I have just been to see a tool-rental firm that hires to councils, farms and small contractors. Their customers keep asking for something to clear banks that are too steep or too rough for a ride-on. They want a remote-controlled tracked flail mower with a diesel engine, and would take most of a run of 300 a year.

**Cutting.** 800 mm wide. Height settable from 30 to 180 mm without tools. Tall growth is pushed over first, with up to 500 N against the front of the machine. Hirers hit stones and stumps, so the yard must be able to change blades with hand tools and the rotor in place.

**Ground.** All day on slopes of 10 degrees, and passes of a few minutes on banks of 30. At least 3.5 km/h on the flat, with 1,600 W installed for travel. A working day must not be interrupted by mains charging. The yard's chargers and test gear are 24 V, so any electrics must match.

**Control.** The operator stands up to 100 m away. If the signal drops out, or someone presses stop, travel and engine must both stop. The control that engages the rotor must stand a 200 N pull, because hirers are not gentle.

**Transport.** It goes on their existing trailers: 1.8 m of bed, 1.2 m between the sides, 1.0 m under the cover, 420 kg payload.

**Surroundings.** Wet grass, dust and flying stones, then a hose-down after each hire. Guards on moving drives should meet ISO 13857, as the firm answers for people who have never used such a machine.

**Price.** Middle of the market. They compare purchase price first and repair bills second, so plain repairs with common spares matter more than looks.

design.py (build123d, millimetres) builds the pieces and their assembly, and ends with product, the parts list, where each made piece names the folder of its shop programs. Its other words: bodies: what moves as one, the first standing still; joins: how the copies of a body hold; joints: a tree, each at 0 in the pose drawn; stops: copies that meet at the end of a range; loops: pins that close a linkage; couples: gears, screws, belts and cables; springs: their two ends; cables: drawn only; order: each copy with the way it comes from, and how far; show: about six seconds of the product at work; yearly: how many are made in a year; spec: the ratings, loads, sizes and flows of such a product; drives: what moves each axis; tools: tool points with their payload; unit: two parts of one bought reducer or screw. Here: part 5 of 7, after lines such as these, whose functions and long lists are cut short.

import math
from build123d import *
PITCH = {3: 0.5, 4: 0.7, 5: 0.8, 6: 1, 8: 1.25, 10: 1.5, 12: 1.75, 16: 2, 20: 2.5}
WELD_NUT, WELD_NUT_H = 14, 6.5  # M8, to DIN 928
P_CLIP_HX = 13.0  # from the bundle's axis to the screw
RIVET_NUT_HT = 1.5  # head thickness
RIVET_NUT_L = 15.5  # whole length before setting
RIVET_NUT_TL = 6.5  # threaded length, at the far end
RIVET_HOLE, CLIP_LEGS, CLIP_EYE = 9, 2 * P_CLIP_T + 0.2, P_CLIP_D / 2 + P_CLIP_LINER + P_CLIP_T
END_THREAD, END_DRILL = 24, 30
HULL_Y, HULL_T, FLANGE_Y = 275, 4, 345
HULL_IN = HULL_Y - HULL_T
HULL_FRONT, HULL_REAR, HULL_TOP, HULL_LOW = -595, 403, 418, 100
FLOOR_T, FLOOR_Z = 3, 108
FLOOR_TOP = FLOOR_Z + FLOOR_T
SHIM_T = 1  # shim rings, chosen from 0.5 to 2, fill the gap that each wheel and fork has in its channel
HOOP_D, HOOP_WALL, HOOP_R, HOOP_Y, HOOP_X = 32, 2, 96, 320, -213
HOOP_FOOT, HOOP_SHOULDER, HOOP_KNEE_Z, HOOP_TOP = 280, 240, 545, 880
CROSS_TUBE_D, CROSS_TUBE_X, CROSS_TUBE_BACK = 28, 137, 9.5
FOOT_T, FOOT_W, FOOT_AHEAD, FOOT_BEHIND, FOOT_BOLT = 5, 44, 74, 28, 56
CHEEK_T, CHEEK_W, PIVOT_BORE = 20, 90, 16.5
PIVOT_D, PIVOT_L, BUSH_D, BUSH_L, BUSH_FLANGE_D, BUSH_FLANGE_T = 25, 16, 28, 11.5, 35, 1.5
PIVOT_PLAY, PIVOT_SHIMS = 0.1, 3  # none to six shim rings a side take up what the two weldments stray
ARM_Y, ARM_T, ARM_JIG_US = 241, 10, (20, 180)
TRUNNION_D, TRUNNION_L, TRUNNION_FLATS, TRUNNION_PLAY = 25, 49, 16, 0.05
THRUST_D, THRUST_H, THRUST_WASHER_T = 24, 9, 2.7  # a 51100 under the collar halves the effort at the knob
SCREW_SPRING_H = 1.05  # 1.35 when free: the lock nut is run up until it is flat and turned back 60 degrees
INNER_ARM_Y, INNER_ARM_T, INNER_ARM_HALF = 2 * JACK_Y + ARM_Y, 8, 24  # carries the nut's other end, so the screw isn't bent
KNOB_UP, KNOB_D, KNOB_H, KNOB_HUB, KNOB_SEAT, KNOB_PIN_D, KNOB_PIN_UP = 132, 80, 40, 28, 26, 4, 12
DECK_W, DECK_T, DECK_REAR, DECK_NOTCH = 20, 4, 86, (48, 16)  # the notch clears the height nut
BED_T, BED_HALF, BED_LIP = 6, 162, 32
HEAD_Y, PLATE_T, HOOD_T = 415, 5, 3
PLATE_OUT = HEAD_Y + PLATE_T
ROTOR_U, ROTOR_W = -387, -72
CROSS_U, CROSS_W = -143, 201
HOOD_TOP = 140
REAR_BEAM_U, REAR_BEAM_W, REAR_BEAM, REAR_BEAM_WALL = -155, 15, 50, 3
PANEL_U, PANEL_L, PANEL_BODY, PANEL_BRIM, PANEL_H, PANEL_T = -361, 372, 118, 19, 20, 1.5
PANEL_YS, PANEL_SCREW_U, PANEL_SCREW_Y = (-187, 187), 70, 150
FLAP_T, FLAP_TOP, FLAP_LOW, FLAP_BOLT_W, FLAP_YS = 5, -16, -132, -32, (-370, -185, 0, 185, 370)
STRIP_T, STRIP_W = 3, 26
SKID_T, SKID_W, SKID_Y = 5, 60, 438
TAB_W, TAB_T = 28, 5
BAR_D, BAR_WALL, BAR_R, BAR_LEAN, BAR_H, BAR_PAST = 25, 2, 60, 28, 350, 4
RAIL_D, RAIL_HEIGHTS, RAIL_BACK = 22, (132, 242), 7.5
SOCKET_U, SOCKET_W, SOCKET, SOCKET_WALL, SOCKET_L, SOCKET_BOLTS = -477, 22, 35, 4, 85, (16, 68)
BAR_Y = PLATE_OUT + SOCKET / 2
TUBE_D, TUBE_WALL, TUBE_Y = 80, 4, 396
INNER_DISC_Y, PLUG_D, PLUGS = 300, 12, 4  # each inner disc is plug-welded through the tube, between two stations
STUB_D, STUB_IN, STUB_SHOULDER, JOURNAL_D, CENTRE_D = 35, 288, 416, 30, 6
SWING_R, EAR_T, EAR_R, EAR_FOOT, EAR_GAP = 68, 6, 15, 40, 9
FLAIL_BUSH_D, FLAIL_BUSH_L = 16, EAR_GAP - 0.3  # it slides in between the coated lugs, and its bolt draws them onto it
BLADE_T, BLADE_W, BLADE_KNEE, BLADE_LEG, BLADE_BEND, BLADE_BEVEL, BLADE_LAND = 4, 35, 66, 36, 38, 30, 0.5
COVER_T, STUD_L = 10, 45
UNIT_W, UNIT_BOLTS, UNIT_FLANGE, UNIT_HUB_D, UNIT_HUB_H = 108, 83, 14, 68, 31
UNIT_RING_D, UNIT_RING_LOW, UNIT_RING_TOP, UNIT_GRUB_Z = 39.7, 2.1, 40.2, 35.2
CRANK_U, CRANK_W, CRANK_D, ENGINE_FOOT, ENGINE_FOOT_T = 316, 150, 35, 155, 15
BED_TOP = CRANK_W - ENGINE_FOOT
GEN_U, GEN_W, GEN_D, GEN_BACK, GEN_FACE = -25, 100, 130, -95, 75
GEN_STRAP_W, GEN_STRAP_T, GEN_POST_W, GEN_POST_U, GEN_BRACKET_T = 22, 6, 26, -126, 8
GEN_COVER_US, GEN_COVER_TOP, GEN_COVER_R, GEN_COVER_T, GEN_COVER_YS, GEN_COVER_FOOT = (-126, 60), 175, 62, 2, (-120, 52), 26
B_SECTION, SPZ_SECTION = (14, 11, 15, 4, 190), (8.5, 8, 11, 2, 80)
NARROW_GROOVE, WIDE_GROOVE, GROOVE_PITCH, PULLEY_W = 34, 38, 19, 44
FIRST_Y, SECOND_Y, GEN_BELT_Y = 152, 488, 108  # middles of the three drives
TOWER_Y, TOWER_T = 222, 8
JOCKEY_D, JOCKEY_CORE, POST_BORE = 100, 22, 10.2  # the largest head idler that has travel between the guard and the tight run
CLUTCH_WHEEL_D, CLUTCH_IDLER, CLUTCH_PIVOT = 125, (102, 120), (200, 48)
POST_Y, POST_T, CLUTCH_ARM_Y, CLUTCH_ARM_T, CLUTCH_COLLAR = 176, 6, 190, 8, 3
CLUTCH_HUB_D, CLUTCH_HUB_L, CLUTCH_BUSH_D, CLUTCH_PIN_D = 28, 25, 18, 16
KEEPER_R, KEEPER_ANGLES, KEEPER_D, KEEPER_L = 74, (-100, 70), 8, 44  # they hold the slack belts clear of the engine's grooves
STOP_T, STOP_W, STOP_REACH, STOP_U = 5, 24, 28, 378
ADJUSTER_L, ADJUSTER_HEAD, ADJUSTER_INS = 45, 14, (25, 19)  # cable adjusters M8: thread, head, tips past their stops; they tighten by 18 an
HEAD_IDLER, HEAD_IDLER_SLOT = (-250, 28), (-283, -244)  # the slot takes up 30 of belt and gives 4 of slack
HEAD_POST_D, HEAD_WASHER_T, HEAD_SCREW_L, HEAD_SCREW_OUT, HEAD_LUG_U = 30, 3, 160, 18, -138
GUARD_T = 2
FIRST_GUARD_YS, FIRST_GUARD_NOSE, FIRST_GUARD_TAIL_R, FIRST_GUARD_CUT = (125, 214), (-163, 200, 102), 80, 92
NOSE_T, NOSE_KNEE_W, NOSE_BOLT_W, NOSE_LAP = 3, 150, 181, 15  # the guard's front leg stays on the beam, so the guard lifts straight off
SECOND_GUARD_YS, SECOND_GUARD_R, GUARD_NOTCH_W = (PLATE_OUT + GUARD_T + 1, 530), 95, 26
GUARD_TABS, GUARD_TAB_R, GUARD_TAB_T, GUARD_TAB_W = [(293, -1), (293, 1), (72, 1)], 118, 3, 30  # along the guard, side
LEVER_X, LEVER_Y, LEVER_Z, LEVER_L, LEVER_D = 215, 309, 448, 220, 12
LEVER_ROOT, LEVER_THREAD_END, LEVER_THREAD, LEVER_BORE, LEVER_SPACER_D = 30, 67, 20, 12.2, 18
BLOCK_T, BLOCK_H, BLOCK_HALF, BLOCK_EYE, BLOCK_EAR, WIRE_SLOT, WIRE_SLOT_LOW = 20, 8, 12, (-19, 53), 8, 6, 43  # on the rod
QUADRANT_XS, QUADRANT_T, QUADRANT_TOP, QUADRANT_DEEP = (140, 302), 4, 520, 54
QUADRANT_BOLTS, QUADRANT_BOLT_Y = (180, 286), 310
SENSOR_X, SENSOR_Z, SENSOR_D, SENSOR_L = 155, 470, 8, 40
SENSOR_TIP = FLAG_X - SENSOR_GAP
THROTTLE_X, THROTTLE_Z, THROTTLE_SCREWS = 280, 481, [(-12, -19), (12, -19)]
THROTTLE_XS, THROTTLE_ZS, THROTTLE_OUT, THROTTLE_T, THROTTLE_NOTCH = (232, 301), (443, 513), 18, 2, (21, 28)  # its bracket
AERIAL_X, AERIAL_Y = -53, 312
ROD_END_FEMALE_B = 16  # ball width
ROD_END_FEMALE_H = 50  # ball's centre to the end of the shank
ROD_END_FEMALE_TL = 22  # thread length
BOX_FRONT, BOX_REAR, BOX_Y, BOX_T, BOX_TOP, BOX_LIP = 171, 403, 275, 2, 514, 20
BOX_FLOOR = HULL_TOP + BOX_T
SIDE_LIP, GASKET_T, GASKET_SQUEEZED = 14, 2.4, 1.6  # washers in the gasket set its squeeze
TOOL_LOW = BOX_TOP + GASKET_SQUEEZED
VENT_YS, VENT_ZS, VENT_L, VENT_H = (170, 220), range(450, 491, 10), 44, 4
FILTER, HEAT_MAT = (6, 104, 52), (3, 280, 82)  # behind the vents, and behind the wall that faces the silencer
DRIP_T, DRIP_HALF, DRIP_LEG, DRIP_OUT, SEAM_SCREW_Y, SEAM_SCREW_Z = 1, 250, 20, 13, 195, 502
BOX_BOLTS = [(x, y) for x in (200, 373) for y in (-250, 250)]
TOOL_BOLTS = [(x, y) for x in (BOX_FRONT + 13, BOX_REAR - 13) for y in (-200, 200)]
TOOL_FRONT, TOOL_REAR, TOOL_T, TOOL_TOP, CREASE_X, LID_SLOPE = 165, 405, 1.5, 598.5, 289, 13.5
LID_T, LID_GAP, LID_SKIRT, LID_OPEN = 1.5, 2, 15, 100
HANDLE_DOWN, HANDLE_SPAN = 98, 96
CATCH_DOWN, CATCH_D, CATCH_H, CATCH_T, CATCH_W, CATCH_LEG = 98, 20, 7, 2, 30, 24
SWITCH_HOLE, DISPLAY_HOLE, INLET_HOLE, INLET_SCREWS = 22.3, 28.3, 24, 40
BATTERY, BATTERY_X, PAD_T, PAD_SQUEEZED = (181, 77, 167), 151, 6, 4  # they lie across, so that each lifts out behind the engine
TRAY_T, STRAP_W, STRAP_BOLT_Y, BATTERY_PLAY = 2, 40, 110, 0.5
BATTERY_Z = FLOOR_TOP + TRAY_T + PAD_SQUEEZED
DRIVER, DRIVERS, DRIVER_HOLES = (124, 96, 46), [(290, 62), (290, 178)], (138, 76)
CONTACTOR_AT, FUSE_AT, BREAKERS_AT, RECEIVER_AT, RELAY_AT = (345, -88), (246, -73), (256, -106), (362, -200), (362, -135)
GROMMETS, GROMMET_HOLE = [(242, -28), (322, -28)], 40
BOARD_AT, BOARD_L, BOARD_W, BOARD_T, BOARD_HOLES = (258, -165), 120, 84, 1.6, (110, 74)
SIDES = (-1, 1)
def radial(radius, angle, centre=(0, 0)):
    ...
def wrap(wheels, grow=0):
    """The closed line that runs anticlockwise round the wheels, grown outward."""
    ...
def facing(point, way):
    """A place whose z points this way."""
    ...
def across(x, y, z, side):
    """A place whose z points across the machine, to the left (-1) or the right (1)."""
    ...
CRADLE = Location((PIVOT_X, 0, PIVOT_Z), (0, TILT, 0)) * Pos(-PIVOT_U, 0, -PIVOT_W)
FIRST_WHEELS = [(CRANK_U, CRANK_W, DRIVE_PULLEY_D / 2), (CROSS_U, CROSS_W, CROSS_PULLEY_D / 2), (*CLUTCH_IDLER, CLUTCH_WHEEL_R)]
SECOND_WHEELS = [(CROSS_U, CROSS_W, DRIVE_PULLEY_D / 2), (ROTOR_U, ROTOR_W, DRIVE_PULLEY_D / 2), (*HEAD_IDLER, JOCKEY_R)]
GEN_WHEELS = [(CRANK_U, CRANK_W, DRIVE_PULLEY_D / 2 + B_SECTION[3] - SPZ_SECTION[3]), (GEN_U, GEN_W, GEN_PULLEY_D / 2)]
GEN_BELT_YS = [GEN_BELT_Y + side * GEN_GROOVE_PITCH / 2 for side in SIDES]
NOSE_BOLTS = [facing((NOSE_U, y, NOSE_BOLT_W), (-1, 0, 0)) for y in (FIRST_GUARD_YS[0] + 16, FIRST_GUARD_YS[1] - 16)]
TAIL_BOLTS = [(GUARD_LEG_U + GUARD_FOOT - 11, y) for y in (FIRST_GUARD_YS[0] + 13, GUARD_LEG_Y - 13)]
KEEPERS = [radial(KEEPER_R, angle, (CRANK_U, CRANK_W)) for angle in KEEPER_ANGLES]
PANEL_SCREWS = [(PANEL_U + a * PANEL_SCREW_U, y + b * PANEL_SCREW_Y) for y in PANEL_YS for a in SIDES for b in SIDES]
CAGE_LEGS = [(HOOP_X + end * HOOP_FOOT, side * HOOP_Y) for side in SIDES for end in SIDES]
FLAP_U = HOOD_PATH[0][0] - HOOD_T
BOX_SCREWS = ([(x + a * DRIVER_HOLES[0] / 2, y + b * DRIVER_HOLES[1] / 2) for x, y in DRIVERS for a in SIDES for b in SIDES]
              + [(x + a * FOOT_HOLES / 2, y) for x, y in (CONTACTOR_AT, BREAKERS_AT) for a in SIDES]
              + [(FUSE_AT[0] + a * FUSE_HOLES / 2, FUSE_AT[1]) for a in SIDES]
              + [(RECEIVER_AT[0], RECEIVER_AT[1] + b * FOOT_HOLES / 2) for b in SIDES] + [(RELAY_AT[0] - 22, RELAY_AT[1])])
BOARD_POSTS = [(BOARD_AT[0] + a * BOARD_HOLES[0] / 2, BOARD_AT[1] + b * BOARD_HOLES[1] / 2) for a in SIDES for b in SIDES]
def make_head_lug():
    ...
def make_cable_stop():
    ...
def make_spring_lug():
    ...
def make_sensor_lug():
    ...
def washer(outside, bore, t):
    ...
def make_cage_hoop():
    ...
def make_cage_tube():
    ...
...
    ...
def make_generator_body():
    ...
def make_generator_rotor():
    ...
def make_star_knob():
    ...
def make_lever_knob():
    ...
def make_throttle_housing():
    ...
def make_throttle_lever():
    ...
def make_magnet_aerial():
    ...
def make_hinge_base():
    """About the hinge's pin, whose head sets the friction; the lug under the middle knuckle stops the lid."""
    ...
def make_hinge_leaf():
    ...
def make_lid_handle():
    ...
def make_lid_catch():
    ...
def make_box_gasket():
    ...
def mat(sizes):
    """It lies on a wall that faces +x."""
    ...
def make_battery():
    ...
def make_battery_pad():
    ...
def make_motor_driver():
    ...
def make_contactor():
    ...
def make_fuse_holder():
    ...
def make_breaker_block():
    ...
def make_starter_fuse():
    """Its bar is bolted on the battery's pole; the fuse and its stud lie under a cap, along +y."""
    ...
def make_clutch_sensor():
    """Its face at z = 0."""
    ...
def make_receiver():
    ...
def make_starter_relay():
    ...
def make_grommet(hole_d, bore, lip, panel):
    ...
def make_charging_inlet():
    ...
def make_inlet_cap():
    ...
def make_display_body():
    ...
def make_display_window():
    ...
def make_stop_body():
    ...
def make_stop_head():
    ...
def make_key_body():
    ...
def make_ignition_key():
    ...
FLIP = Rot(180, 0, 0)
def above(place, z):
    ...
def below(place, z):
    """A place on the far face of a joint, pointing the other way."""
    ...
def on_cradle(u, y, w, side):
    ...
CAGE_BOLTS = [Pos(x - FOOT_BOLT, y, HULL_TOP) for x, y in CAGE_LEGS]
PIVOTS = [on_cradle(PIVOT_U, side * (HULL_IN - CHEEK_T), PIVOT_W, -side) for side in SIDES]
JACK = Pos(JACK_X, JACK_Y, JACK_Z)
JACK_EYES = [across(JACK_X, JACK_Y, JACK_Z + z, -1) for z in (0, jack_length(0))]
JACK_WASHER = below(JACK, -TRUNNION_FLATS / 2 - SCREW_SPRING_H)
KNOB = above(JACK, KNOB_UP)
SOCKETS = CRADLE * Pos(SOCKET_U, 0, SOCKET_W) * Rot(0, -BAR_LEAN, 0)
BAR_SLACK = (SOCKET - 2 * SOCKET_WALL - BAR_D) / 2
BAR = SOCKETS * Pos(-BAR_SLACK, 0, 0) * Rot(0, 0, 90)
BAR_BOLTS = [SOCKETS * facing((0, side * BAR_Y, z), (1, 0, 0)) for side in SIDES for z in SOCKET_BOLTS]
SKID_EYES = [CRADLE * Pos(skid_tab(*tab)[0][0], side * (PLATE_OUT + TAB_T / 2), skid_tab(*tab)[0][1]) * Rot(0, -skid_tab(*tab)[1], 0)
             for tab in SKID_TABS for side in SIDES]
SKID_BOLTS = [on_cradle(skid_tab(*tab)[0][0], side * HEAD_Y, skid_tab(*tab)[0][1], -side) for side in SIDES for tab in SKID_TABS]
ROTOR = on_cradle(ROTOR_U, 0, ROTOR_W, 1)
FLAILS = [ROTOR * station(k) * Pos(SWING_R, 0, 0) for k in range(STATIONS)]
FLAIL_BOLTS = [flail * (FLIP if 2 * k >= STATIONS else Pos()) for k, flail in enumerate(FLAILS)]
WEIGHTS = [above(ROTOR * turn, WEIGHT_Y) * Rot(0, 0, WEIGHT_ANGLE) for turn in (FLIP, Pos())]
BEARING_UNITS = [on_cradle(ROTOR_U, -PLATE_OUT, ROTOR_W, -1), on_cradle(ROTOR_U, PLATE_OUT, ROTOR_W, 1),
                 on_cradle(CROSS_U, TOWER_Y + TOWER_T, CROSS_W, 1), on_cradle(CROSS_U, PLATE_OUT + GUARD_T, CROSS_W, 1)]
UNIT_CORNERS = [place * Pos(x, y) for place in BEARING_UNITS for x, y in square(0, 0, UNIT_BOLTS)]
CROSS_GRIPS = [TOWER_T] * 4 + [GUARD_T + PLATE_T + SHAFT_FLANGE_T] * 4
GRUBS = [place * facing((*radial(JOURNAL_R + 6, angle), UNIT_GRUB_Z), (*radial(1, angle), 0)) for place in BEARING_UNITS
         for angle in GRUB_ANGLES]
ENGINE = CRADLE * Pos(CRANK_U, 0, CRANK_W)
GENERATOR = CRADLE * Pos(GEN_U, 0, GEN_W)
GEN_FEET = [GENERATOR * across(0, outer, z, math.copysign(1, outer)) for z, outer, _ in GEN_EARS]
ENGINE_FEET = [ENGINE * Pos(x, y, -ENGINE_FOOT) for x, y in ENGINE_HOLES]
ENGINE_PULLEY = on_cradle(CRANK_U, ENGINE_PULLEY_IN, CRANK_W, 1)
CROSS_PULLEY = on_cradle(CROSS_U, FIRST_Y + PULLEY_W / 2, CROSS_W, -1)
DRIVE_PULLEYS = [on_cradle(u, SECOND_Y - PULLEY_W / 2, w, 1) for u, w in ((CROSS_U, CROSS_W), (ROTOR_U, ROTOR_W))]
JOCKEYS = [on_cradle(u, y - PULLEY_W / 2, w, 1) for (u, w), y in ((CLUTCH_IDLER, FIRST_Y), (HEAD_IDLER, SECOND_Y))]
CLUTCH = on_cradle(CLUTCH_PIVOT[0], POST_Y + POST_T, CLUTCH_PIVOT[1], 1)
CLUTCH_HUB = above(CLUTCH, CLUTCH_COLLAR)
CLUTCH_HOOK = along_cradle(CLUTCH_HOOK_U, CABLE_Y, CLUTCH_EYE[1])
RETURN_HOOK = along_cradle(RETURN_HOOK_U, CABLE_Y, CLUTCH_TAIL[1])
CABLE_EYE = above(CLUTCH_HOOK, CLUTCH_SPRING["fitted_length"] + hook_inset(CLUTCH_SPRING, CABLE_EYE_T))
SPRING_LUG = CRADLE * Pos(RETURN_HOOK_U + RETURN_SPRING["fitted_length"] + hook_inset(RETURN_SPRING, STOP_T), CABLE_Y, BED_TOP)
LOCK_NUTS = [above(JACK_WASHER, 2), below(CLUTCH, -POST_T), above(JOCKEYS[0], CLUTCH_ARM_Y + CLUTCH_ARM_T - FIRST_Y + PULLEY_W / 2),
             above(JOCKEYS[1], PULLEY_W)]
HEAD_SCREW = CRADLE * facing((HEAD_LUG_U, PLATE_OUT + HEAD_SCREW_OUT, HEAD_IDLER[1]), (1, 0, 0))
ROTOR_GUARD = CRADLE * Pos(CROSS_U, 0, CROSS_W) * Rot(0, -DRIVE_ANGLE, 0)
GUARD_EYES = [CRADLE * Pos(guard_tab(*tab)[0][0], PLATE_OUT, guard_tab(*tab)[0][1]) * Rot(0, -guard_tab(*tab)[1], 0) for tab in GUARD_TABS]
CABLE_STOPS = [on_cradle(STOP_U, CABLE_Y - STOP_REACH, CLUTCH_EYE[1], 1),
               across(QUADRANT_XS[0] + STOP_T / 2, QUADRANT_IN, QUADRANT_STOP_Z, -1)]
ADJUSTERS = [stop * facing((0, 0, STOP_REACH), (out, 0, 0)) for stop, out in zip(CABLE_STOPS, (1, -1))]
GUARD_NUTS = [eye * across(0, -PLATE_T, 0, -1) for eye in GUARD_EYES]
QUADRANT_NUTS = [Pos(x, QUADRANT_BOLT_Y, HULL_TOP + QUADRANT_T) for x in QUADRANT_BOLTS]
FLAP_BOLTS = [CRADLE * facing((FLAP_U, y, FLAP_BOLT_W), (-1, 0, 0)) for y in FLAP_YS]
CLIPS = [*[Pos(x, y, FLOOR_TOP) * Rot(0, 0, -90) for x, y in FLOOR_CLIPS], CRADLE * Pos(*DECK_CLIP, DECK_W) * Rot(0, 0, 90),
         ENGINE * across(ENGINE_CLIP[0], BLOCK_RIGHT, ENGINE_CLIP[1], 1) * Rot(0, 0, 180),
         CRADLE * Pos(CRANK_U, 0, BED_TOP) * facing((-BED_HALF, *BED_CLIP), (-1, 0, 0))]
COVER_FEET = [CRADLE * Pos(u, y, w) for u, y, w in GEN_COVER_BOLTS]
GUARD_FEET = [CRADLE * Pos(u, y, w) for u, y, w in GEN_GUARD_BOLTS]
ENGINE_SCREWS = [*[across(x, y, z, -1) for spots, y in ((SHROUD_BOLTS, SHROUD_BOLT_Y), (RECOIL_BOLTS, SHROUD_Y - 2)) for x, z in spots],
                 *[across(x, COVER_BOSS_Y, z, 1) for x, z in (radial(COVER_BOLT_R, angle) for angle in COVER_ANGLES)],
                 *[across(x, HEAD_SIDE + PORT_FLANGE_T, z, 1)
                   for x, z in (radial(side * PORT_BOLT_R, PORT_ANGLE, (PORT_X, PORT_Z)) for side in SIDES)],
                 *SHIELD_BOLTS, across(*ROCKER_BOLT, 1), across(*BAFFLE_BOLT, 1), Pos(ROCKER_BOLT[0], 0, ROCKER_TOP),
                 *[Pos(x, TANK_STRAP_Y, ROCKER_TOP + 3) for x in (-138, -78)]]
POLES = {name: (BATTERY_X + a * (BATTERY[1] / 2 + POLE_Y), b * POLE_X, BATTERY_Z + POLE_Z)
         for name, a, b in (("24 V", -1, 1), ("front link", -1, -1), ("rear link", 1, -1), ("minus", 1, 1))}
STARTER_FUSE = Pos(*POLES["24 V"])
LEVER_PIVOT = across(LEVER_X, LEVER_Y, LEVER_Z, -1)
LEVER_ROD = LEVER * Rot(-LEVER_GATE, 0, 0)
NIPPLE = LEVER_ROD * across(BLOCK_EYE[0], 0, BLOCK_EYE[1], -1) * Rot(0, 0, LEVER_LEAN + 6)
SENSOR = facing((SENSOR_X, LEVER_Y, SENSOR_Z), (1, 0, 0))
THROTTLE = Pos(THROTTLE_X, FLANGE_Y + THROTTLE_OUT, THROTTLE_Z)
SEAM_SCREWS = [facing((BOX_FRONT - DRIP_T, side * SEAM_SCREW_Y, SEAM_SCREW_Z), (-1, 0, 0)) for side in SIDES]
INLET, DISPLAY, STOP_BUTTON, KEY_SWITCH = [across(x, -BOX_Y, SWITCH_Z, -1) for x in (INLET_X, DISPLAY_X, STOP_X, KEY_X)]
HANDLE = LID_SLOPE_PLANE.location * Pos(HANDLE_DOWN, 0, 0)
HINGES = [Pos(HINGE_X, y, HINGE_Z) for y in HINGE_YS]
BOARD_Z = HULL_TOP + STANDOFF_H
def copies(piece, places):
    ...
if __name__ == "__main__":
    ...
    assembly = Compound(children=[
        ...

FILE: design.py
        CRADLE * Pos(0, -HEAD_Y - PLATE_T / 2, 0) * make_left_plate(),  # Left plate-1
        CRADLE * Pos(0, HEAD_Y + PLATE_T / 2, 0) * make_right_plate(),  # Right plate-1
        CRADLE * Pos(REAR_BEAM_U, 0, REAR_BEAM_W) * make_rear_beam(),  # Rear beam-1
        *copies(make_cradle_arm(), [CRADLE * Pos(0, side * ARM_Y, 0) for side in SIDES]),  # Cradle arm
        CRADLE * Pos(0, INNER_ARM_Y, 0) * make_inner_arm(),  # Inner arm-1
        CRADLE * Pos(0, 0, DECK_W) * make_generator_deck(),  # Generator deck-1
        CRADLE * Pos(CRANK_U, 0, BED_TOP) * make_engine_bed(),  # Engine bed-1
        CRADLE * Pos(0, TOWER_Y, 0) * make_bearing_tower(),  # Bearing tower-1
        GENERATOR * Pos(0, GEN_FACE, 0) * make_generator_bracket(),  # Generator bracket-1
        GENERATOR * Pos(0, GEN_FACE, 0) * make_generator_strap(),  # Generator strap-1
        GENERATOR * across(GEN_KNEE[0], GEN_FACE - GEN_STRAP_T, GEN_KNEE[1], -1) * make_flange_bolt(8, 16),  # Knee bolt-1
        GENERATOR * Pos(0, GEN_BACK, 0) * make_generator_stay(),  # Generator stay-1
        CRADLE * Pos(0, POST_Y, 0) * make_clutch_post(),  # Clutch post-1
        CRADLE * make_guard_nose(),  # Guard nose-1
        *copies(make_cable_stop(), CABLE_STOPS),  # Cable stop
        on_cradle(HEAD_LUG_U, PLATE_OUT, HEAD_IDLER[1], 1) * make_head_lug(),  # Head lug-1
        *copies(make_bar_socket(), [SOCKETS * Pos(0, side * BAR_Y, 0) for side in SIDES]),  # Bar socket
        *copies(make_pivot_bush(), [below(place, HULL_IN - CHEEK_T - ARM_Y - ARM_T / 2) for place in PIVOTS]),  # Pivot bush
        *copies(washer(BUSH_FLANGE_D, PIVOT_D, SHIM_T), [above(place, k * SHIM_T) for place in PIVOTS for k in range(PIVOT_SHIMS)]),  # Pivot shim
        *copies(make_pivot_sleeve(), PIVOTS),  # Pivot sleeve
        *copies(washer(30, 17, 3), [above(place, PIVOT_L) for place in PIVOTS]),  # Pivot washer
        *copies(make_hex_bolt(16, 35), [above(place, PIVOT_L + 3) for place in PIVOTS]),  # Pivot bolt
        JACK_EYES[0] * make_jack_trunnion(),  # Jack trunnion-1
        above(JACK, TRUNNION_FLATS / 2) * make_thrust_race(),  # Thrust race-1
        above(JACK, SCREW_SEAT_Z - THRUST_WASHER_T) * make_thrust_washer(),  # Thrust washer-1
        JACK * make_height_screw(),  # Height screw-1
        JACK_EYES[1] * make_height_nut(),  # Height nut-1
        above(JACK, SCREW_STOP_Z) * make_stop_sleeve(),  # Stop sleeve-1
        *copies(washer(20, 10.5, 2), [JACK_WASHER, above(CLUTCH_HUB, CLUTCH_JOURNAL_L)]),  # Washer
        *copies(make_hex_nut(10, locking=True), LOCK_NUTS),  # Lock nut
        JACK_WASHER * FLIP * make_disc_spring(20, 10.2, 0.8, SCREW_SPRING_H),  # Screw spring-1
        KNOB * make_star_knob(),  # Star knob-1
        KNOB * facing((KNOB_HUB / 2, 0, KNOB_PIN_UP), (1, 0, 0)) * make_spring_pin(),  # Spring pin-1

        *copies(make_top_panel(), [CRADLE * Pos(PANEL_U, y, HOOD_TOP) * Rot(0, 0, 180 * (y < 0)) for y in PANEL_YS]),  # Top panel
        *copies(make_round_screw(5, 10), [CRADLE * Pos(u, y, HOOD_TOP + PANEL_T) for u, y in PANEL_SCREWS]),  # Panel screw
        *copies(make_clinch_nut(5), [below(CRADLE * Pos(u, y), HOOD_TOP - HOOD_T) for u, y in PANEL_SCREWS]),  # Panel nut
        CRADLE * Pos(FLAP_U, 0, 0) * make_flap(),  # Flap-1
        CRADLE * Pos(FLAP_U - FLAP_T, 0, 0) * make_flap_strip(),  # Flap strip-1
        *copies(make_flange_bolt(6, 16), [above(place, FLAP_T + STRIP_T) for place in FLAP_BOLTS]),  # Flap bolt
        *copies(make_clinch_nut(6), [below(place, -HOOD_T) for place in FLAP_BOLTS]),  # Flap nut
        *copies(make_skid(), [CRADLE * Pos(0, side * SKID_Y, 0) for side in SIDES]),  # Skid
        *copies(make_long_skid_tab(), SKID_EYES[4:]),  # Long skid tab
        *copies(make_short_skid_tab(), SKID_EYES[:4]),  # Short skid tab
        *copies(make_flange_bolt(10, 25), SKID_BOLTS),  # Skid bolt
        *copies(make_flange_nut(10), [below(place, -PLATE_T - TAB_T) for place in SKID_BOLTS]),  # Skid nut
        BAR * make_push_bar(),  # Push bar-1
        *copies(make_push_rail(), [above(BAR, z) for z in RAIL_HEIGHTS]),  # Push rail
        *copies(make_hex_bolt(8, 25), [above(place, BAR_D / 2 - BAR_SLACK + 25) for place in BAR_BOLTS]),  # Bar bolt
        *copies(make_hex_nut(8), [above(place, SOCKET / 2 + WELD_NUT_H) for place in BAR_BOLTS]),  # Bar nut
        *copies(make_weld_nut(), [*[above(place, SOCKET / 2) for place in BAR_BOLTS], *GUARD_NUTS, *QUADRANT_NUTS]),  # Weld nut

        ROTOR * make_rotor_tube(),  # Rotor tube-1
        ROTOR * FLIP * make_idle_stub(),  # Idle stub-1
        ROTOR * make_drive_stub(),  # Drive stub-1
        *copies(make_inner_disc(), [above(ROTOR * turn, INNER_DISC_Y) for turn in (FLIP, Pos())]),  # Inner disc
        *copies(make_wrap_disc(), [above(ROTOR * turn, TUBE_Y) for turn in (FLIP, Pos())]),  # Wrap disc
        *copies(make_balance_weight(), WEIGHTS),  # Balance weight
        *copies(make_rotor_lug(), [flail * Pos(-SWING_R, 0, side * (EAR_GAP + EAR_T) / 2) for flail in FLAILS for side in SIDES]),  # Rotor lug
        *copies(make_flail_bush(), [above(flail, -FLAIL_BUSH_L / 2) for flail in FLAILS]),  # Flail bush
        *copies(make_blade(), [above(flail * turn, (EAR_GAP - 2 * BLADE_T) / 4) for flail in FLAILS for turn in (FLIP, Pos())]),  # Blade
        *copies(make_hex_bolt(10, 35), [above(place, EAR_GAP / 2 + EAR_T) for place in FLAIL_BOLTS]),  # Flail bolt
        *copies(make_hex_nut(10, locking=True), [below(place, -EAR_GAP / 2 - EAR_T) for place in FLAIL_BOLTS]),  # Flail nut
        *copies(make_slot_cover(), [CRADLE * Pos(ROTOR_U, side * (HEAD_Y - COVER_T / 2), ROTOR_W) for side in SIDES]),  # Slot cover
        *copies(make_bearing_housing(), BEARING_UNITS),  # Bearing housing
        *copies(make_bearing_ring(), BEARING_UNITS),  # Bearing ring
        *copies(make_grub_screw(6, 6), GRUBS),  # Grub screw
        BEARING_UNITS[0] * make_bearing_cap(),  # Bearing cap-1
        *copies(make_grub_screw(10, STUD_L), [above(place, STUD_L - PLATE_T - COVER_T) for place in UNIT_CORNERS[:8]]),  # Rotor bearing bolt
        *copies(make_flange_nut(10), [above(place, UNIT_FLANGE) for place in UNIT_CORNERS[:8]]),  # Rotor bearing nut
        *copies(make_flange_bolt(10, 40), [below(place, -grip) for place, grip in zip(UNIT_CORNERS[8:], CROSS_GRIPS)]),  # Cross bearing bolt
        *copies(make_flange_nut(10), [above(place, UNIT_FLANGE) for place in UNIT_CORNERS[8:]]),  # Cross bearing nut
        on_cradle(CROSS_U, 0, CROSS_W, 1) * make_cross_shaft(),  # Cross shaft-1
        below(BEARING_UNITS[3], -GUARD_T - PLATE_T) * make_shaft_tube_flange(),  # Shaft tube flange-1
        below(BEARING_UNITS[3], -CROSS_GRIPS[-1]) * make_shaft_tube(),  # Shaft tube-1
        CRADLE * Pos(0, PLATE_OUT, 0) * make_guard_back(),  # Guard back-1

        ENGINE * make_engine_block(),  # Engine block-1
        on_cradle(CRANK_U, 0, CRANK_W, 1) * make_crankshaft(),  # Crankshaft-1
        ENGINE * make_fan_shroud(),  # Fan shroud-1
        ENGINE * make_recoil_starter(),  # Recoil starter-1
        ENGINE * make_starter_grip(),  # Starter grip-1
        *copies(make_cover_screw(), [ENGINE * place for place in ENGINE_SCREWS]),  # Shroud screw
        *copies(make_oil_cap(), [ENGINE * facing(mouth, Vector(mouth) - Vector(root)) for root, mouth in OIL_NECKS]),  # Oil cap
        ENGINE * make_fuel_tank(),  # Fuel tank-1
        ENGINE * make_filler_cap(),  # Filler cap-1
        ENGINE * make_decompression_lever(),  # Decompression lever-1
        ENGINE * make_fuel_valve(),  # Fuel valve-1
        ENGINE * facing(OIL_SWITCH, (-1, 0, 0)) * make_oil_switch(),  # Oil switch-1
        ENGINE * make_air_cleaner(),  # Air cleaner-1
        ENGINE * make_silencer(),  # Silencer-1
        ENGINE * make_silencer_shield(),  # Silencer shield-1
        ENGINE * make_starter_motor(),  # Starter motor-1
        ENGINE * make_terminal_boot(),  # Terminal boot-1
        *copies(make_flange_bolt(10, 35), [below(place, -BED_T) for place in ENGINE_FEET]),  # Engine bolt
        *copies(make_flange_nut(10), [above(place, ENGINE_FOOT_T) for place in ENGINE_FEET]),  # Engine nut
        GENERATOR * make_generator_body(),  # Generator body-1
        GENERATOR * across(0, 0, 0, 1) * make_generator_rotor(),  # Generator rotor-1
        *copies(make_flange_bolt(8, 20), [above(place, t) for place, t in zip(GEN_FEET, (GEN_BRACKET_T, GEN_STRAP_T, GEN_BRACKET_T))]),  # Generator bolt
        CRADLE * make_generator_cover(),  # Generator cover-1
        CRADLE * Pos(0, GEN_COVER_YS[0], 0) * make_generator_end(),  # Generator end-1
        *copies(make_flange_bolt(6, 20), [above(place, GEN_COVER_T) for place in COVER_FEET[:2]]),  # Cover front bolt
        *copies(make_flange_bolt(6, 12), [above(place, GEN_COVER_T) for place in COVER_FEET[2:]]),  # Cover bolt
        CRADLE * make_generator_guard(),  # Generator guard-1
        *copies(make_flange_bolt(6, 12), [above(place, GUARD_T) for place in GUARD_FEET]),  # Generator guard bolt
        *copies(make_clinch_nut(6), [below(place, -DECK_T) for place in (*COVER_FEET[2:], GUARD_FEET[0])]),  # Cover nut

        ENGINE_PULLEY * make_engine_pulley(),  # Engine pulley-1
        CROSS_PULLEY * make_cross_pulley(),  # Cross pulley-1
        *copies(make_drive_pulley(), DRIVE_PULLEYS),  # Drive pulley
        *copies(make_v_belt(FIRST_WHEELS, B_SECTION), [on_cradle(0, FIRST_Y + side * GROOVE_PITCH / 2, 0, -1) for side in SIDES]),  # Engine belt
        *copies(make_v_belt(SECOND_WHEELS, B_SECTION), [on_cradle(0, SECOND_Y + side * GROOVE_PITCH / 2, 0, -1) for side in SIDES]),  # Rotor belt
        *copies(make_v_belt(GEN_WHEELS, SPZ_SECTION), [on_cradle(0, y, 0, -1) for y in GEN_BELT_YS]),  # Generator belt
        JOCKEYS[0] * make_jockey_core(),  # Clutch core-1
        JOCKEYS[0] * make_jockey_wheel(CLUTCH_WHEEL_D),  # Clutch wheel-1
        JOCKEYS[1] * make_jockey_core(),  # Jockey core-1
        JOCKEYS[1] * make_jockey_wheel(JOCKEY_D),  # Jockey wheel-1
        above(JOCKEYS[0], PULLEY_W) * make_clutch_idler_post(),  # Clutch idler post-1
        below(JOCKEYS[0], 0) * make_hex_bolt(10, 80),  # Clutch idler bolt-1
        CRADLE * Pos(0, CLUTCH_ARM_Y, 0) * make_clutch_arm(),  # Clutch arm-1
        CLUTCH_HUB * make_clutch_hub(),  # Clutch hub-1
        CLUTCH_HUB * washer(CLUTCH_BUSH_D, CLUTCH_PIN_D, CLUTCH_HUB_L),  # Clutch bush-1
        CLUTCH * make_clutch_sleeve(),  # Clutch sleeve-1
        above(CLUTCH_HUB, CLUTCH_JOURNAL_L + 2) * make_hex_bolt(10, 50),  # Clutch bolt-1
        CLUTCH_HOOK * Rot(0, 0, 90) * make_clutch_spring(),  # Clutch spring-1
        CABLE_EYE * make_cable_eye(),  # Cable eye-1
        RETURN_HOOK * Rot(0, 0, 90) * make_return_spring(),  # Return spring-1
        SPRING_LUG * Rot(0, 0, 90) * make_spring_lug(),  # Spring lug-1
        on_cradle(KEEPERS[0][0], POST_Y + POST_T, KEEPERS[0][1], 1) * make_flange_bolt(6, 50),  # Keeper bolt-1
        on_cradle(KEEPERS[1][0], FIRST_Y - KEEPER_L / 2, KEEPERS[1][1], 1) * make_belt_keeper(),  # Belt keeper-1
        below(JOCKEYS[1], 0) * make_head_idler_post(),  # Head idler post-1
        below(JOCKEYS[1], PLATE_OUT + HEAD_WASHER_T - SECOND_Y + PULLEY_W / 2) * washer(HEAD_POST_D, 17, HEAD_WASHER_T),  # Head idler washer-1
        on_cradle(HEAD_IDLER[0], HEAD_Y, HEAD_IDLER[1], -1) * make_carriage_bolt(110),  # Head idler bolt-1
        above(HEAD_SCREW, HEAD_IDLER[0] + HEAD_POST_D / 2 + HEAD_SCREW_L - HEAD_LUG_U) * make_hex_bolt(12, HEAD_SCREW_L),  # Head idler screw-1
        CRADLE * make_engine_guard_band(),  # Engine guard band-1
        CRADLE * Pos(0, FIRST_GUARD_YS[1], 0) * make_engine_guard_face(),  # Engine guard face-1
        *copies(make_rivet_nut_nut(), [above(place, -RIVET_NUT_HT) for place in COVER_FEET[:2]]),  # Rivet nut
        *copies(make_flange_bolt(6, 12), [CRADLE * place for place in NOSE_BOLTS]),  # Guard nose bolt
        *copies(make_clinch_nut(6), [below(CRADLE * place, -GUARD_T - NOSE_T) for place in NOSE_BOLTS]),  # Nose nut
        *copies(make_flange_bolt(6, 12), [CRADLE * Pos(u, y, BED_TOP + GUARD_T) for u, y in TAIL_BOLTS]),  # Guard tail bolt
        ROTOR_GUARD * Pos(0, SECOND_GUARD_YS[0], 0) * make_rotor_guard_band(),  # Rotor guard band-1
        ROTOR_GUARD * Pos(0, SECOND_GUARD_YS[1], 0) * make_rotor_guard_face(),  # Rotor guard face-1
        *copies(make_guard_tab(), GUARD_EYES),  # Guard tab

        *copies(make_flange_bolt(8, 16), [eye * across(0, GUARD_TAB_T, 0, 1) for eye in GUARD_EYES]),  # Rotor guard bolt

        Location() * make_lever_quadrant(),  # Lever quadrant-1
        *copies(make_flange_bolt(8, 16), [below(Pos(x, QUADRANT_BOLT_Y), HULL_TOP - HULL_T) for x in QUADRANT_BOLTS]),  # Quadrant bolt
        below(LEVER_PIVOT, -ROD_END_FEMALE_B / 2) * make_lever_spacer(),  # Lever spacer-1
        Pos(LEVER_X, LEVER_Y, LEVER_Z) * make_rod_end_female_ball(),  # Rod end ball-1
        LEVER_ROD * FLIP * make_rod_end_female_body(),  # Rod end body-1
        LEVER_ROD * make_cable_block(),  # Cable block-1
        above(LEVER_ROD, ROD_END_FEMALE_H + BLOCK_H) * make_thin_nut(LEVER_D),  # Rod nut-1
        NIPPLE * make_cable_nipple(),  # Cable nipple-1
        LEVER_ROD * make_lever_rod(),  # Lever rod-1
        above(LEVER_ROD, LEVER_L - LEVER_THREAD) * make_lever_knob(),  # Lever knob-1
        below(LEVER_PIVOT, LEVER_Y - FLANGE_Y) * washer(24, 13, 2.5),  # Lever washer-1
        above(LEVER_PIVOT, ROD_END_FEMALE_B / 2) * make_hex_nut(12, locking=True),  # Lever nut-1
        below(LEVER_PIVOT, LEVER_Y - FLANGE_Y - 2.5) * make_hex_bolt(12, 65),  # Lever bolt-1
        *copies(make_cable_adjuster(), [above(place, -tip) for place, tip in zip(ADJUSTERS, ADJUSTER_INS)]),  # Cable adjuster
        *copies(make_thin_nut(8), [above(place * turn, STOP_T / 2) for place in ADJUSTERS for turn in (Pos(), FLIP)]),  # Adjuster nut
        Pos(SENSOR_X, LEVER_Y, HULL_TOP + QUADRANT_T) * make_sensor_lug(),  # Sensor lug-1
        above(SENSOR, SENSOR_TIP - SENSOR_X) * make_clutch_sensor(),  # Clutch sensor-1
        *copies(make_panel_nut(SENSOR_D), [above(SENSOR * turn, STOP_T / 2) for turn in (Pos(), FLIP)]),  # Sensor nut
        Location() * make_throttle_bracket(),  # Throttle bracket-1
        THROTTLE * make_throttle_housing(),  # Throttle housing-1
        THROTTLE * make_throttle_lever(),  # Throttle lever-1
        *copies(make_round_screw(5, 12), [THROTTLE * across(x, 4, z, 1) for x, z in THROTTLE_SCREWS]),  # Throttle screw
        *copies(make_clinch_nut(5), [THROTTLE * across(x, -THROTTLE_T, z, -1) for x, z in THROTTLE_SCREWS]),  # Throttle nut
        Pos(AERIAL_X, AERIAL_Y, HULL_TOP) * make_magnet_aerial(),  # Magnet aerial-1

        Pos(BATTERY_X, 0, FLOOR_TOP + TRAY_T) * make_battery_pad(),  # Battery pad-1
        *copies(make_battery(), [Pos(BATTERY_X + end * BATTERY[1] / 2, 0, BATTERY_Z) * Rot(0, 0, -90 * end) for end in SIDES]),  # Battery
        Pos(BATTERY_X, 0, FLOOR_TOP) * make_battery_strap(),  # Battery strap-1
        *copies(make_flange_bolt(6, 12), [Pos(BATTERY_X, side * STRAP_BOLT_Y, FLOOR_TOP + TRAY_T) for side in SIDES]),  # Strap bolt
        *copies(make_clinch_nut(6), [below(Pos(BATTERY_X, side * STRAP_BOLT_Y), FLOOR_Z) for side in SIDES]),  # Strap nut
        *copies(make_p_clip_band(), [place * Pos(-P_CLIP_HX, 0) for place in CLIPS]),  # Clip band
        *copies(make_p_clip_liner(), [place * Pos(-P_CLIP_HX, 0) for place in CLIPS]),  # Clip liner
        *copies(make_round_screw(5, 10), [above(place, CLIP_LEGS) for place in CLIPS]),  # Clip screw
        *copies(make_clinch_nut(5), [below(place, -t) for place, t in zip(CLIPS, (FLOOR_T, FLOOR_T, DECK_T))]),  # Clip nut
        STARTER_FUSE * make_starter_fuse(),  # Starter fuse-1
        *copies(make_flange_bolt(5, 10), [above(Pos(*pole), 3 * (name == "24 V")) for name, pole in POLES.items()]),  # Pole bolt
        Location() * make_control_box(),  # Control box-1
        *copies(make_box_lip(), [Pos((BOX_FRONT + BOX_REAR) / 2, side * (BOX_Y - BOX_T - SIDE_LIP / 2), BOX_TOP) for side in SIDES]),  # Box lip
        *copies(mat(FILTER), [Pos(BOX_FRONT + BOX_T, side * sum(VENT_YS) / 2, (VENT_ZS[0] + VENT_ZS[-1]) / 2) for side in SIDES]),  # Vent filter
        Pos(BOX_FRONT + BOX_T, 0, (HULL_TOP + BOX_TOP) / 2) * mat(HEAT_MAT),  # Heat mat-1
        Location() * make_drip_strip(),  # Drip strip-1
        *copies(make_seam_screw(), SEAM_SCREWS),  # Seam screw
        *copies(make_clinch_nut(5), [below(place, -DRIP_T - BOX_T) for place in SEAM_SCREWS]),  # Seam nut
        *copies(make_flange_bolt(6, 12), [Pos(x, y, BOX_FLOOR) for x, y in BOX_BOLTS]),  # Box bolt
        *copies(make_clinch_nut(6), [below(Pos(x, y), HULL_TOP - FLOOR_T) for x, y in BOX_BOLTS]),  # Hull nut
        *copies(make_grommet(GROMMET_HOLE, 32, 3, BOX_T), [Pos(x, y, BOX_FLOOR) for x, y in GROMMETS]),  # Grommet
        *copies(make_standoff(), [Pos(x, y, HULL_TOP) for x, y in BOARD_POSTS]),  # Standoff
        Pos(*BOARD_AT, BOARD_Z) * make_control_board(),  # Control board-1
        *copies(make_round_screw(3, 6), [Pos(x, y, BOARD_Z + BOARD_T) for x, y in BOARD_POSTS]),  # Board screw
        *copies(make_motor_driver(), [Pos(x, y, BOX_FLOOR) for x, y in DRIVERS]),  # Motor driver
        Pos(*CONTACTOR_AT, BOX_FLOOR) * make_contactor(),  # Contactor-1
        Pos(*FUSE_AT, BOX_FLOOR) * make_fuse_holder(),  # Fuse holder-1
        Pos(*BREAKERS_AT, BOX_FLOOR) * make_breaker_block(),  # Breaker block-1
        Pos(*RECEIVER_AT, BOX_FLOOR) * Rot(0, 0, 90) * make_receiver(),  # Receiver-1
        Pos(*RELAY_AT, BOX_FLOOR) * make_starter_relay(),  # Starter relay-1
        *copies(make_round_screw(4, 8), [Pos(x, y, BOX_FLOOR + 3) for x, y in BOX_SCREWS]),  # Box screw
        *copies(make_clinch_nut(4), [below(Pos(x, y), HULL_TOP) for x, y in BOX_SCREWS]),  # Box nut
        INLET * make_charging_inlet(),  # Charging inlet-1
        INLET * make_inlet_cap(),  # Inlet cap-1
        *copies(make_round_screw(3, 8), [INLET * Pos(side * INLET_SCREWS / 2, 0, 3) for side in SIDES]),  # Inlet screw
        *copies(make_clinch_nut(3), [below(INLET * Pos(side * INLET_SCREWS / 2, 0), -BOX_T) for side in SIDES]),  # Inlet nut
        DISPLAY * make_display_body(),  # Display body-1
        DISPLAY * make_display_window(),  # Display window-1
        below(DISPLAY, -BOX_T) * make_panel_nut(28),  # Display nut-1
        STOP_BUTTON * make_stop_body(),  # Stop button body-1
        STOP_BUTTON * make_stop_head(),  # Stop button head-1
        KEY_SWITCH * make_key_body(),  # Key switch body-1
        KEY_SWITCH * make_ignition_key(),  # Ignition key-1
        *copies(make_panel_nut(22), [below(place, -BOX_T) for place in (STOP_BUTTON, KEY_SWITCH)]),  # Switch nut
        *copies(make_clinch_nut(5), [below(Pos(x, y), BOX_TOP - BOX_T) for x, y in TOOL_BOLTS]),  # Tool box nut
        Pos(0, 0, BOX_TOP) * make_box_gasket(),  # Box gasket-1
        *copies(washer(12, 6.4, GASKET_SQUEEZED), [Pos(x, y, BOX_TOP) for x, y in TOOL_BOLTS]),  # Gasket washer
        Location() * make_tool_box(),  # Tool box-1
        *copies(make_flange_bolt(5, 10), [Pos(x, y, TOOL_LOW + TOOL_T) for x, y in TOOL_BOLTS]),  # Tool box bolt
        Location() * make_catch_bracket(),  # Catch bracket-1
        CATCH * make_lid_catch(),  # Lid catch-1
        above(CATCH, CATCH_H / 2) * make_round_screw(4, 8),  # Catch screw-1
        below(CATCH, -CATCH_T) * make_clinch_nut(4),  # Catch nut-1
        Location() * make_lid(),  # Lid-1
        *copies(make_hinge_base(), HINGES),  # Hinge base
        *copies(make_hinge_leaf(), HINGES),  # Hinge leaf
        HANDLE * make_lid_handle(),  # Lid handle-1
        *copies(make_round_screw(4, 8), [below(HANDLE * Pos(0, side * HANDLE_SPAN / 2), -LID_T) for side in SIDES]),  # Handle screw

        *copies(make_cage_hoop(), [Pos(HOOP_X, side * HOOP_Y, 0) for side in SIDES]),  # Cage hoop
        *copies(make_cage_tube(), [facing((HOOP_X + end * CROSS_TUBE_X, 0, HOOP_TOP), (1, 0, 0)) for end in SIDES]),  # Cage tube
        *copies(make_cage_foot(), [Pos(x, y, HULL_TOP) for x, y in CAGE_LEGS]),  # Cage foot
        *copies(make_flange_bolt(10, 25), [above(place, FOOT_T) for place in CAGE_BOLTS]),  # Cage bolt
        *copies(make_flange_nut(10), [below(place, -HULL_T) for place in CAGE_BOLTS]),  # Cage nut
    ])


# ---------------------------------------------------------------- product
S235, S355, SHEET, C45, IRON = "mild steel S235", "structural steel S355", "steel DC01", "steel C45", "cast iron"
RED, GREY, WHEEL_GREY, YELLOW_ZINC = "#d0182c paint", "#3c4048 paint", "#6c7488 paint", "#c9b36b zinc steel"
CRIMSON, BLACK = "#c42e52 paint", "#1c1a1c paint"
UP, DOWN, FRONT, REAR, LEFT, RIGHT = [0, 0, 1], [0, 0, -1], [-1, 0, 0], [1, 0, 0], [0, -1, 0], [0, 1, 0]
SIDE_NAMES = ("left", "right")


def made(material, finish, *names):
    return {name: {"folder": name.lower().replace(" ", "_"), "material": material, "finish": finish} for name in names}


def bought(name, material, finish, grams, *threads):
    return {"bought": name, "material": material, "finish": finish, "grams": grams, **({"threads": list(threads)} if threads else {})}


def standard(name, *pieces, finish=YELLOW_ZINC):
    return {piece: {"bought": name, "finish": finish} for piece in pieces}


def thread(d, start, end, male=False, pitch=None):
    return {"male": male, "d": d, "pitch": pitch or PITCH[d], "from": list(start), "to": list(end)}


def flange_bolts(d, length, grams, *pieces, locking=False):
    name = f"serrated hex flange bolt M{d} x {length}, class 8.8, zinc plated, DIN 6921" + ", with thread-locking patch" * locking
    return {piece: bought(name, "steel, class 8.8", YELLOW_ZINC, grams, thread(d, (0, 0, -2 * PITCH[d]), (0, 0, -length), male=True))
            for piece in pieces}


def end_thread(z):
    return thread(10, (0, 0, z), (0, 0, z - END_THREAD))


def panel_thread(d):
    return thread(d, (0, 0, 0), (0, 0, -15), male=True, pitch=1)


def run(name, first, last=None, step=1):
    """The names of a piece's copies from first to last."""
    return [f"{name}-{k}" for k in range(first, (last or first) + 1, step)]


def one(*names):
    return [f"{name}-1" for name in names]


def numbered(k, *names):
    return [f"{name}-{k}" for name in names]


def spot(place, x=0, y=0, z=0):
    return [round(v, 3) for v in (place * Pos(x, y, z)).position]


def way(place, x=0, y=0, z=1):
    return [round(v, 6) for v in (place * Pos(x, y, z)).position - place.position]


def put(names, source=None, travel=None, **more):
    return {"put": [names] if isinstance(names, str) else names, **({"from": source, "travel": travel} if source else {}), **more}


def fit(name, places, travel, first=1, sign=1):
    """One step a copy, each along the z of its place."""
    return [put(f"{name}-{k}", way(place, z=sign), travel) for k, place in enumerate(places, first)]


def group(name, steps, source=None, travel=None, **more):
    """Built aside, then put in as one."""
    return [{"group": name, "steps": steps}, put(f"@{name}", source, travel, **more)]


def hinge(name, on, place, **more):
    return {"name": name, "type": "hinge", "on": on, "moves": name, "at": spot(place), "axis": RIGHT, **more}


def joined(how, *pairs):
    return [[a, b, how] for a, b in pairs]


GEARMOTOR = "brushless motor 24 V 800 W 3000 rpm with Hall sensors, 8 N m spring brake 25 W with hand release and worm reducer NMRV063 25:1, hollow output 25"
DIESEL = ("air-cooled single-cylinder diesel engine 498 cc 8 kW 3600 rpm, with recoil, 24 V starter motor, 24 V fuel valve "
          "and oil pressure switch, shaft 25")
ALTERNATOR = ("self-exciting alternator 28 V 90 A with two-groove SPZ pulley 80, two feet (the rear one with a sliding bush) "
              "and a regulator set to 27.6 V, the float voltage of sealed batteries")
FLANGE_UNIT = "square flange ball bearing unit F206 with a seat for an end cap, bore 30, bolts 83 apart"
THRUST_BEARING = "thrust ball bearing 51100, 10 x 24 x 9, banded and greased"
SHAFT_BEARING = "sealed ball bearing 6206-2RS, 30 x 62 x 16"
WHEEL_BEARING = "sealed ball bearing 6204-2RS, 20 x 47 x 14"
JOCKEY, CLUTCH_JOCKEY = [f"flat belt idler {d} x {PULLEY_W} with sealed ball bearings, bore 10" for d in (JOCKEY_D, CLUTCH_WHEEL_D)]
P_CLIP = "P-clip 10 mm, band 12 wide, rubber-lined steel, M5"
ROD_END = "female rod end M12, right-hand, bore 12, 19 kN"
THROTTLE_CONTROL = "throttle lever with friction brake, for a Bowden cable"
STOP_HINGE = "weld-on friction hinge 50, steel, 1.5 N m, stops at 100 degrees"
VOLTMETER = "panel voltmeter 6 to 30 V 0.3 W, round 28 mm"
STOP_SWITCH = "emergency stop button 22 mm, 32 mm head, twist release, 2 NC 10 A"
KEY_LOCK = "key switch 22 mm, off, on and start, 24 V 10 A"
CHARGING_SOCKET = "three-pole XLR charging socket 24 V 10 A, female, with rubber cap, screwed, cut-out 24"


def belt_name(section, wheels):
    return f"V-belt {section}, pitch length {round(wrap(wheels).length, -1):.0f}"


PIECES = {
    **made(S235, RED, "Floor", "Left side", "Right side", "Box bearer", "Cross member", "Rib", "Shelf", "Track beam", "Tension lug",
           "Pivot cheek", "Reducer doubler", "Jack beam", "Battery tray", "Fork cheek", "Fork bridge", "Push arm", "Carrier lug",
           "Hood", "Left plate", "Right plate", "Rear beam", "Cradle arm", "Inner arm", "Generator deck", "Engine bed", "Bearing tower",
           "Generator bracket", "Generator strap", "Generator stay", "Clutch post", "Cable stop", "Spring lug", "Head lug", "Guard nose",
           "Bar socket", "Skid", "Long skid tab", "Short skid tab", "Lever quadrant", "Sensor lug"),
    **made(SHEET, RED, "Control box", "Box lip", "Drip strip", "Tool box", "Catch bracket", "Lid", "Throttle bracket"),
    **made(S235, GREY, "Cage hoop", "Cage tube", "Cage foot", "Push bar", "Push rail", "Slot cover", "Guard tab", "Shaft tube",
           "Shaft tube flange", "Rotor tube", "Inner disc", "Wrap disc", "Rotor lug", "Balance weight", "Belt keeper"),
    **made(SHEET, GREY, "Top panel", "Generator cover", "Generator end", "Generator guard", "Engine guard band", "Engine guard face",
           "Rotor guard band", "Rotor guard face", "Guard back"),
    **made(S355, RED, "Screw bracket"),
    **made(S355, GREY, "Idle stub", "Drive stub", "Bearing carrier"),
    **made(C45, GREY, "Sprocket", "Sprocket hub"),
    **made(C45, "blackened steel", "Blade", "Flail bush"),
    **made(C45, "bright steel", "Cross shaft", "Sprocket shaft", "Height screw", "Jack trunnion", "Pivot sleeve", "Clutch sleeve"),
    **made(S235, "zinc steel", "Axle spacer", "Roller sleeve", "Idler sleeve", "End washer", "Flap strip", "Clutch arm", "Clutch hub",
           "Clutch idler post", "Head idler post", "Stop sleeve", "Lever spacer", "Cable block", "Battery strap"),
    **made(C45, "zinc steel", "Lever rod"),  # cold-drawn: a 200 N pull at the knob puts 350 MPa in its thread
    **made(C45, YELLOW_ZINC, "Axle bolt"),
    **made("spring steel", "zinc steel", "Clutch spring", "Return spring"),
    **made(IRON, WHEEL_GREY, "Roller", "Idler"),
    **made(IRON, "bright steel", "Engine pulley", "Cross pulley", "Drive pulley"),
    **made("phosphor bronze", "phosphor bronze", "Height nut"),
    **made("rubber NR", "#b5a888 rubber", "Flap"),
    **made("FR4", "green plastic", "Control board"),

    "Inner ring": bought(WHEEL_BEARING, "bearing steel 100Cr6", "bright steel", 36),
    "Outer ring": bought(WHEEL_BEARING, "bearing steel 100Cr6", "bright steel", 72),
    "Thrust washer": bought(THRUST_BEARING, "bearing steel 100Cr6", "bright steel", 6),
    "Thrust race": bought(THRUST_BEARING, "bearing steel 100Cr6", "bright steel", 14),
    "Shaft ring": bought(SHAFT_BEARING, "bearing steel 100Cr6", "bright steel", 70),
    "Carrier ring": bought(SHAFT_BEARING, "bearing steel 100Cr6", "bright steel", 130),
    "Carrier circlip": {**bought("bore circlip DIN 472 62 x 2, groove 65 x 2.15", "spring steel", "blackened spring steel", 11), "flexible": True},
    "Hub washer": bought("support washer 30 x 42 x 2.5, DIN 988", "steel", "bright steel", 13),
    "Reducer key": bought("parallel key DIN6885 A 8 x 7 x 80, steel C45", C45, "bright steel", 34),
    **standard("ISO7040 M20", "Axle nut"),
    "Axle shim": bought("shim ring 20 x 28 x 1, DIN 988", "steel", "bright steel", 2.4),
    "Pivot shim": bought("shim ring 25 x 35 x 1, DIN 988", "steel", "bright steel", 3.7),
    "Pivot bolt": bought("hex bolt M16 x 35, class 8.8, zinc plated, ISO 4017, with thread-locking patch", "steel, class 8.8", YELLOW_ZINC,
                         88, thread(16, (0, 0, 0), (0, 0, -35), male=True)),
    **standard("ISO7089 M16", "Pivot washer", "Head idler washer"),
    **standard("ISO4017 M12x180", "Tension screw"), **standard("ISO4017 M12x160", "Head idler screw"),
    **standard("ISO4032 M12", "Tension nut", "Lug nut"), **standard("ISO4035 M12", "Rod nut"),
    **standard("ISO4017 M12x65", "Lever bolt"), **standard("ISO7040 M12", "Lever nut"), **standard("ISO7089 M12", "Lever washer"),
    **standard("ISO4017 M10x35", "Flail bolt"), **standard("ISO4017 M10x50", "Clutch bolt"),
    **standard("ISO4017 M10x80", "Clutch idler bolt"),
    **standard("ISO7040 M10", "Flail nut", "Lock nut"), **standard("ISO7089 M10", "Washer"),
    "Head idler bolt": bought("carriage bolt M10 x 110, class 8.8, zinc plated, DIN 603", "steel, class 8.8", YELLOW_ZINC, 78,
                              thread(10, (0, 0, -84), (0, 0, -110), male=True)),
    **standard("ISO4017 M8x25", "Bar bolt"), **standard("ISO4032 M8", "Bar nut"), **standard("ISO4035 M8", "Adjuster nut"),
    **standard("ISO4026 M6x6", "Grub screw", finish="blackened steel"),
    **standard("ISO4762 M5x10", "Panel screw", finish="blackened steel"), **standard("ISO4762 M5x10", "Clip screw", finish="zinc steel"),
    **standard("ISO4762 M5x12", "Throttle screw", finish="zinc steel"),
    **standard("ISO7045 M4x8", "Box screw", "Handle screw", "Catch screw", finish="zinc steel"),
    **standard("ISO7089 M6", "Gasket washer", finish="zinc steel"),
    **standard("ISO7045 M3x6", "Board screw", finish="zinc steel"), **standard("ISO7045 M3x8", "Inlet screw", finish="zinc steel"),
    **standard("STANDOFF M3x10", "Standoff", finish="zinc steel"),
    **standard("CLINCH M3", "Inlet nut", finish="zinc steel"), **standard("CLINCH M4", "Box nut", "Catch nut", finish="zinc steel"),
    **standard("CLINCH M5", "Tool box nut", "Panel nut", "Throttle nut", "Clip nut", "Seam nut", finish="zinc steel"),
    **standard("CLINCH M6", "Flap nut", "Cover nut", "Strap nut", "Hull nut", "Nose nut", finish="zinc steel"),
    "Weld nut": bought("square weld nut M8, DIN 928", "mild steel", RED, 6.5, thread(8, (0, 0, 0), (0, 0, WELD_NUT_H))),
    "Rivet nut": bought("blind rivet nut M6, flat head, sheet 0.5-3, steel", "zinc steel", "zinc steel", 4.28,
                        thread(6, (0, 0, RIVET_NUT_HT - RIVET_NUT_L + RIVET_NUT_TL), (0, 0, RIVET_NUT_HT - RIVET_NUT_L))),
    **flange_bolts(10, 25, 30, "Sprocket bolt", "End bolt", locking=True), **flange_bolts(10, 25, 30, "Cage bolt", "Skid bolt"),
    "Rotor bearing bolt": bought("stud M10 x 45 with hexagon socket, zinc plated, ISO 4026, with thread-locking patch", "steel, class 8.8",
                                 YELLOW_ZINC, 22, thread(10, (0, 0, 0), (0, 0, -STUD_L), male=True)),
    **flange_bolts(10, 35, 36, "Engine bolt"), **flange_bolts(10, 40, 39, "Cross bearing bolt"),
    **flange_bolts(8, 30, 20, "Reducer bolt", locking=True), **flange_bolts(8, 20, 17, "Generator bolt", locking=True),
    **flange_bolts(8, 16, 15, "Rotor guard bolt", "Quadrant bolt"), **flange_bolts(8, 16, 15, "Knee bolt", locking=True),
    **flange_bolts(6, 16, 8, "Flap bolt", locking=True), **flange_bolts(6, 20, 9, "Cover front bolt"),
    **flange_bolts(6, 50, 15, "Keeper bolt", locking=True),
    **flange_bolts(6, 12, 7, "Cover bolt", "Generator guard bolt", "Guard nose bolt", "Guard tail bolt", "Strap bolt", "Box bolt"),
    **flange_bolts(5, 10, 4, "Tool box bolt", "Pole bolt"),
    **{name: bought("serrated flange nut M10, class 8, zinc plated, DIN 6923", "steel, class 8", YELLOW_ZINC, 13,
                    thread(10, (0, 0, 0), (0, 0, 10)))
       for name in ("Skid nut", "Rotor bearing nut", "Cross bearing nut", "Engine nut", "Cage nut")},
    "Seam screw": bought("knurled thumb screw M5 x 8, head 16", "steel", "black plastic", 8, thread(5, (0, 0, 0), (0, 0, -8), male=True)),
    "Circlip": {**bought("bore circlip DIN 472 47 x 1.75, groove 49.5 x 1.85", "spring steel", "blackened spring steel", 6.5),
                "flexible": True},
    "Key": bought("parallel key DIN6885 A 8 x 7 x 32, steel C45", C45, "bright steel", 13),
    "Sprocket key": bought("parallel key DIN6885 A 8 x 7 x 50, steel C45", C45, "bright steel", 21),
    "Clutch bush": bought("wrapped composite bush 16 x 18 x 25", "mild steel strip with sintered bronze and PTFE lining", "tin-plated steel", 10),
    "Cable eye": bought("swaged eye 6 for a 2 mm cable", "steel", "zinc steel", 4),
    "Cable nipple": bought("screw nipple, barrel 8 x 21 with clamp screw M5, for a 2 mm cable", "steel", "zinc steel", 10),
    "Pivot bush": bought("flanged composite bush 25 x 28 x 11.5, flange 35", "mild steel strip with sintered bronze and PTFE lining",
                         "tin-plated steel", 15),
    "Spring pin": bought("slotted spring pin ISO 8752 4 x 28, heavy duty, 11.24 kN", "spring steel", "oiled spring steel", 1.7),
    "Screw spring": bought("disc spring 20 x 10.2 x 0.8 of DIN 2093 series B, 1.35 high when free, 450 N as fitted", "spring steel 51CrV4",
                           "blackened steel", 1.5),
    "Rod end body": bought(ROD_END, "zinc steel", "zinc steel", 81,
                           thread(LEVER_D, (0, 0, -ROD_END_FEMALE_H), (0, 0, ROD_END_FEMALE_TL - ROD_END_FEMALE_H))),
    "Rod end ball": bought(ROD_END, "bearing steel", "chrome", 26),
    "Cable adjuster": bought("Bowden cable adjuster M8, for a 5 mm sheath", "steel", "zinc steel", 18,
                             thread(8, (0, 0, ADJUSTER_L), (0, 0, 0), male=True)),
    "Clip band": bought(P_CLIP, "zinc steel", "zinc steel", 5.4),
    "Clip liner": {**bought(P_CLIP, "rubber", "black rubber", 1.1), "flexible": True},
    "Star knob": bought("lobe knob 80, 40 high, with steel bush 12 H7 and cross hole 4", "pa6, glass-filled", "black plastic", 120),
    "Lever knob": bought("tapered lever knob 28 x 58, M12", "bakelite", "black plastic", 28,
                         thread(LEVER_D, (0, 0, 0), (0, 0, LEVER_THREAD + 2))),
    "Lid handle": bought("bow handle 96, M4", "steel", "chrome", 70,
                         *[thread(4, (0, side * HANDLE_SPAN / 2, 0), (0, side * HANDLE_SPAN / 2, 10)) for side in SIDES]),
    "Lid catch": bought("pot magnet 20 x 7 with a bore for M4, neodymium, 60 N", "neodymium magnet", "nickel", 13),
    "Hinge base": bought(STOP_HINGE, S235, RED, 70), "Hinge leaf": bought(STOP_HINGE, S235, RED, 14),
    "Throttle housing": bought(THROTTLE_CONTROL, "zinc alloy", BLACK, 80),
    "Throttle lever": bought(THROTTLE_CONTROL, "pa6", "black plastic", 15),
    "Bearing housing": bought(FLANGE_UNIT, IRON, "#6d7168 paint", 960),
    "Bearing ring": bought(FLANGE_UNIT, "bearing steel 100Cr6", "bright steel", 140,
                           *[thread(6, (*radial(JOURNAL_D / 2, angle), UNIT_GRUB_Z), (*radial(UNIT_RING_D / 2, angle), UNIT_GRUB_Z))
                             for angle in GRUB_ANGLES]),
    "Bearing cap": bought("closed end cap for UCF206", "PP", "black plastic", 20),
    "Jockey core": bought(JOCKEY, "steel", "bright steel", 100), "Jockey wheel": bought(JOCKEY, "steel", "zinc steel", 750),
    "Clutch core": bought(CLUTCH_JOCKEY, "steel", "bright steel", 100), "Clutch wheel": bought(CLUTCH_JOCKEY, "steel", "zinc steel", 950),
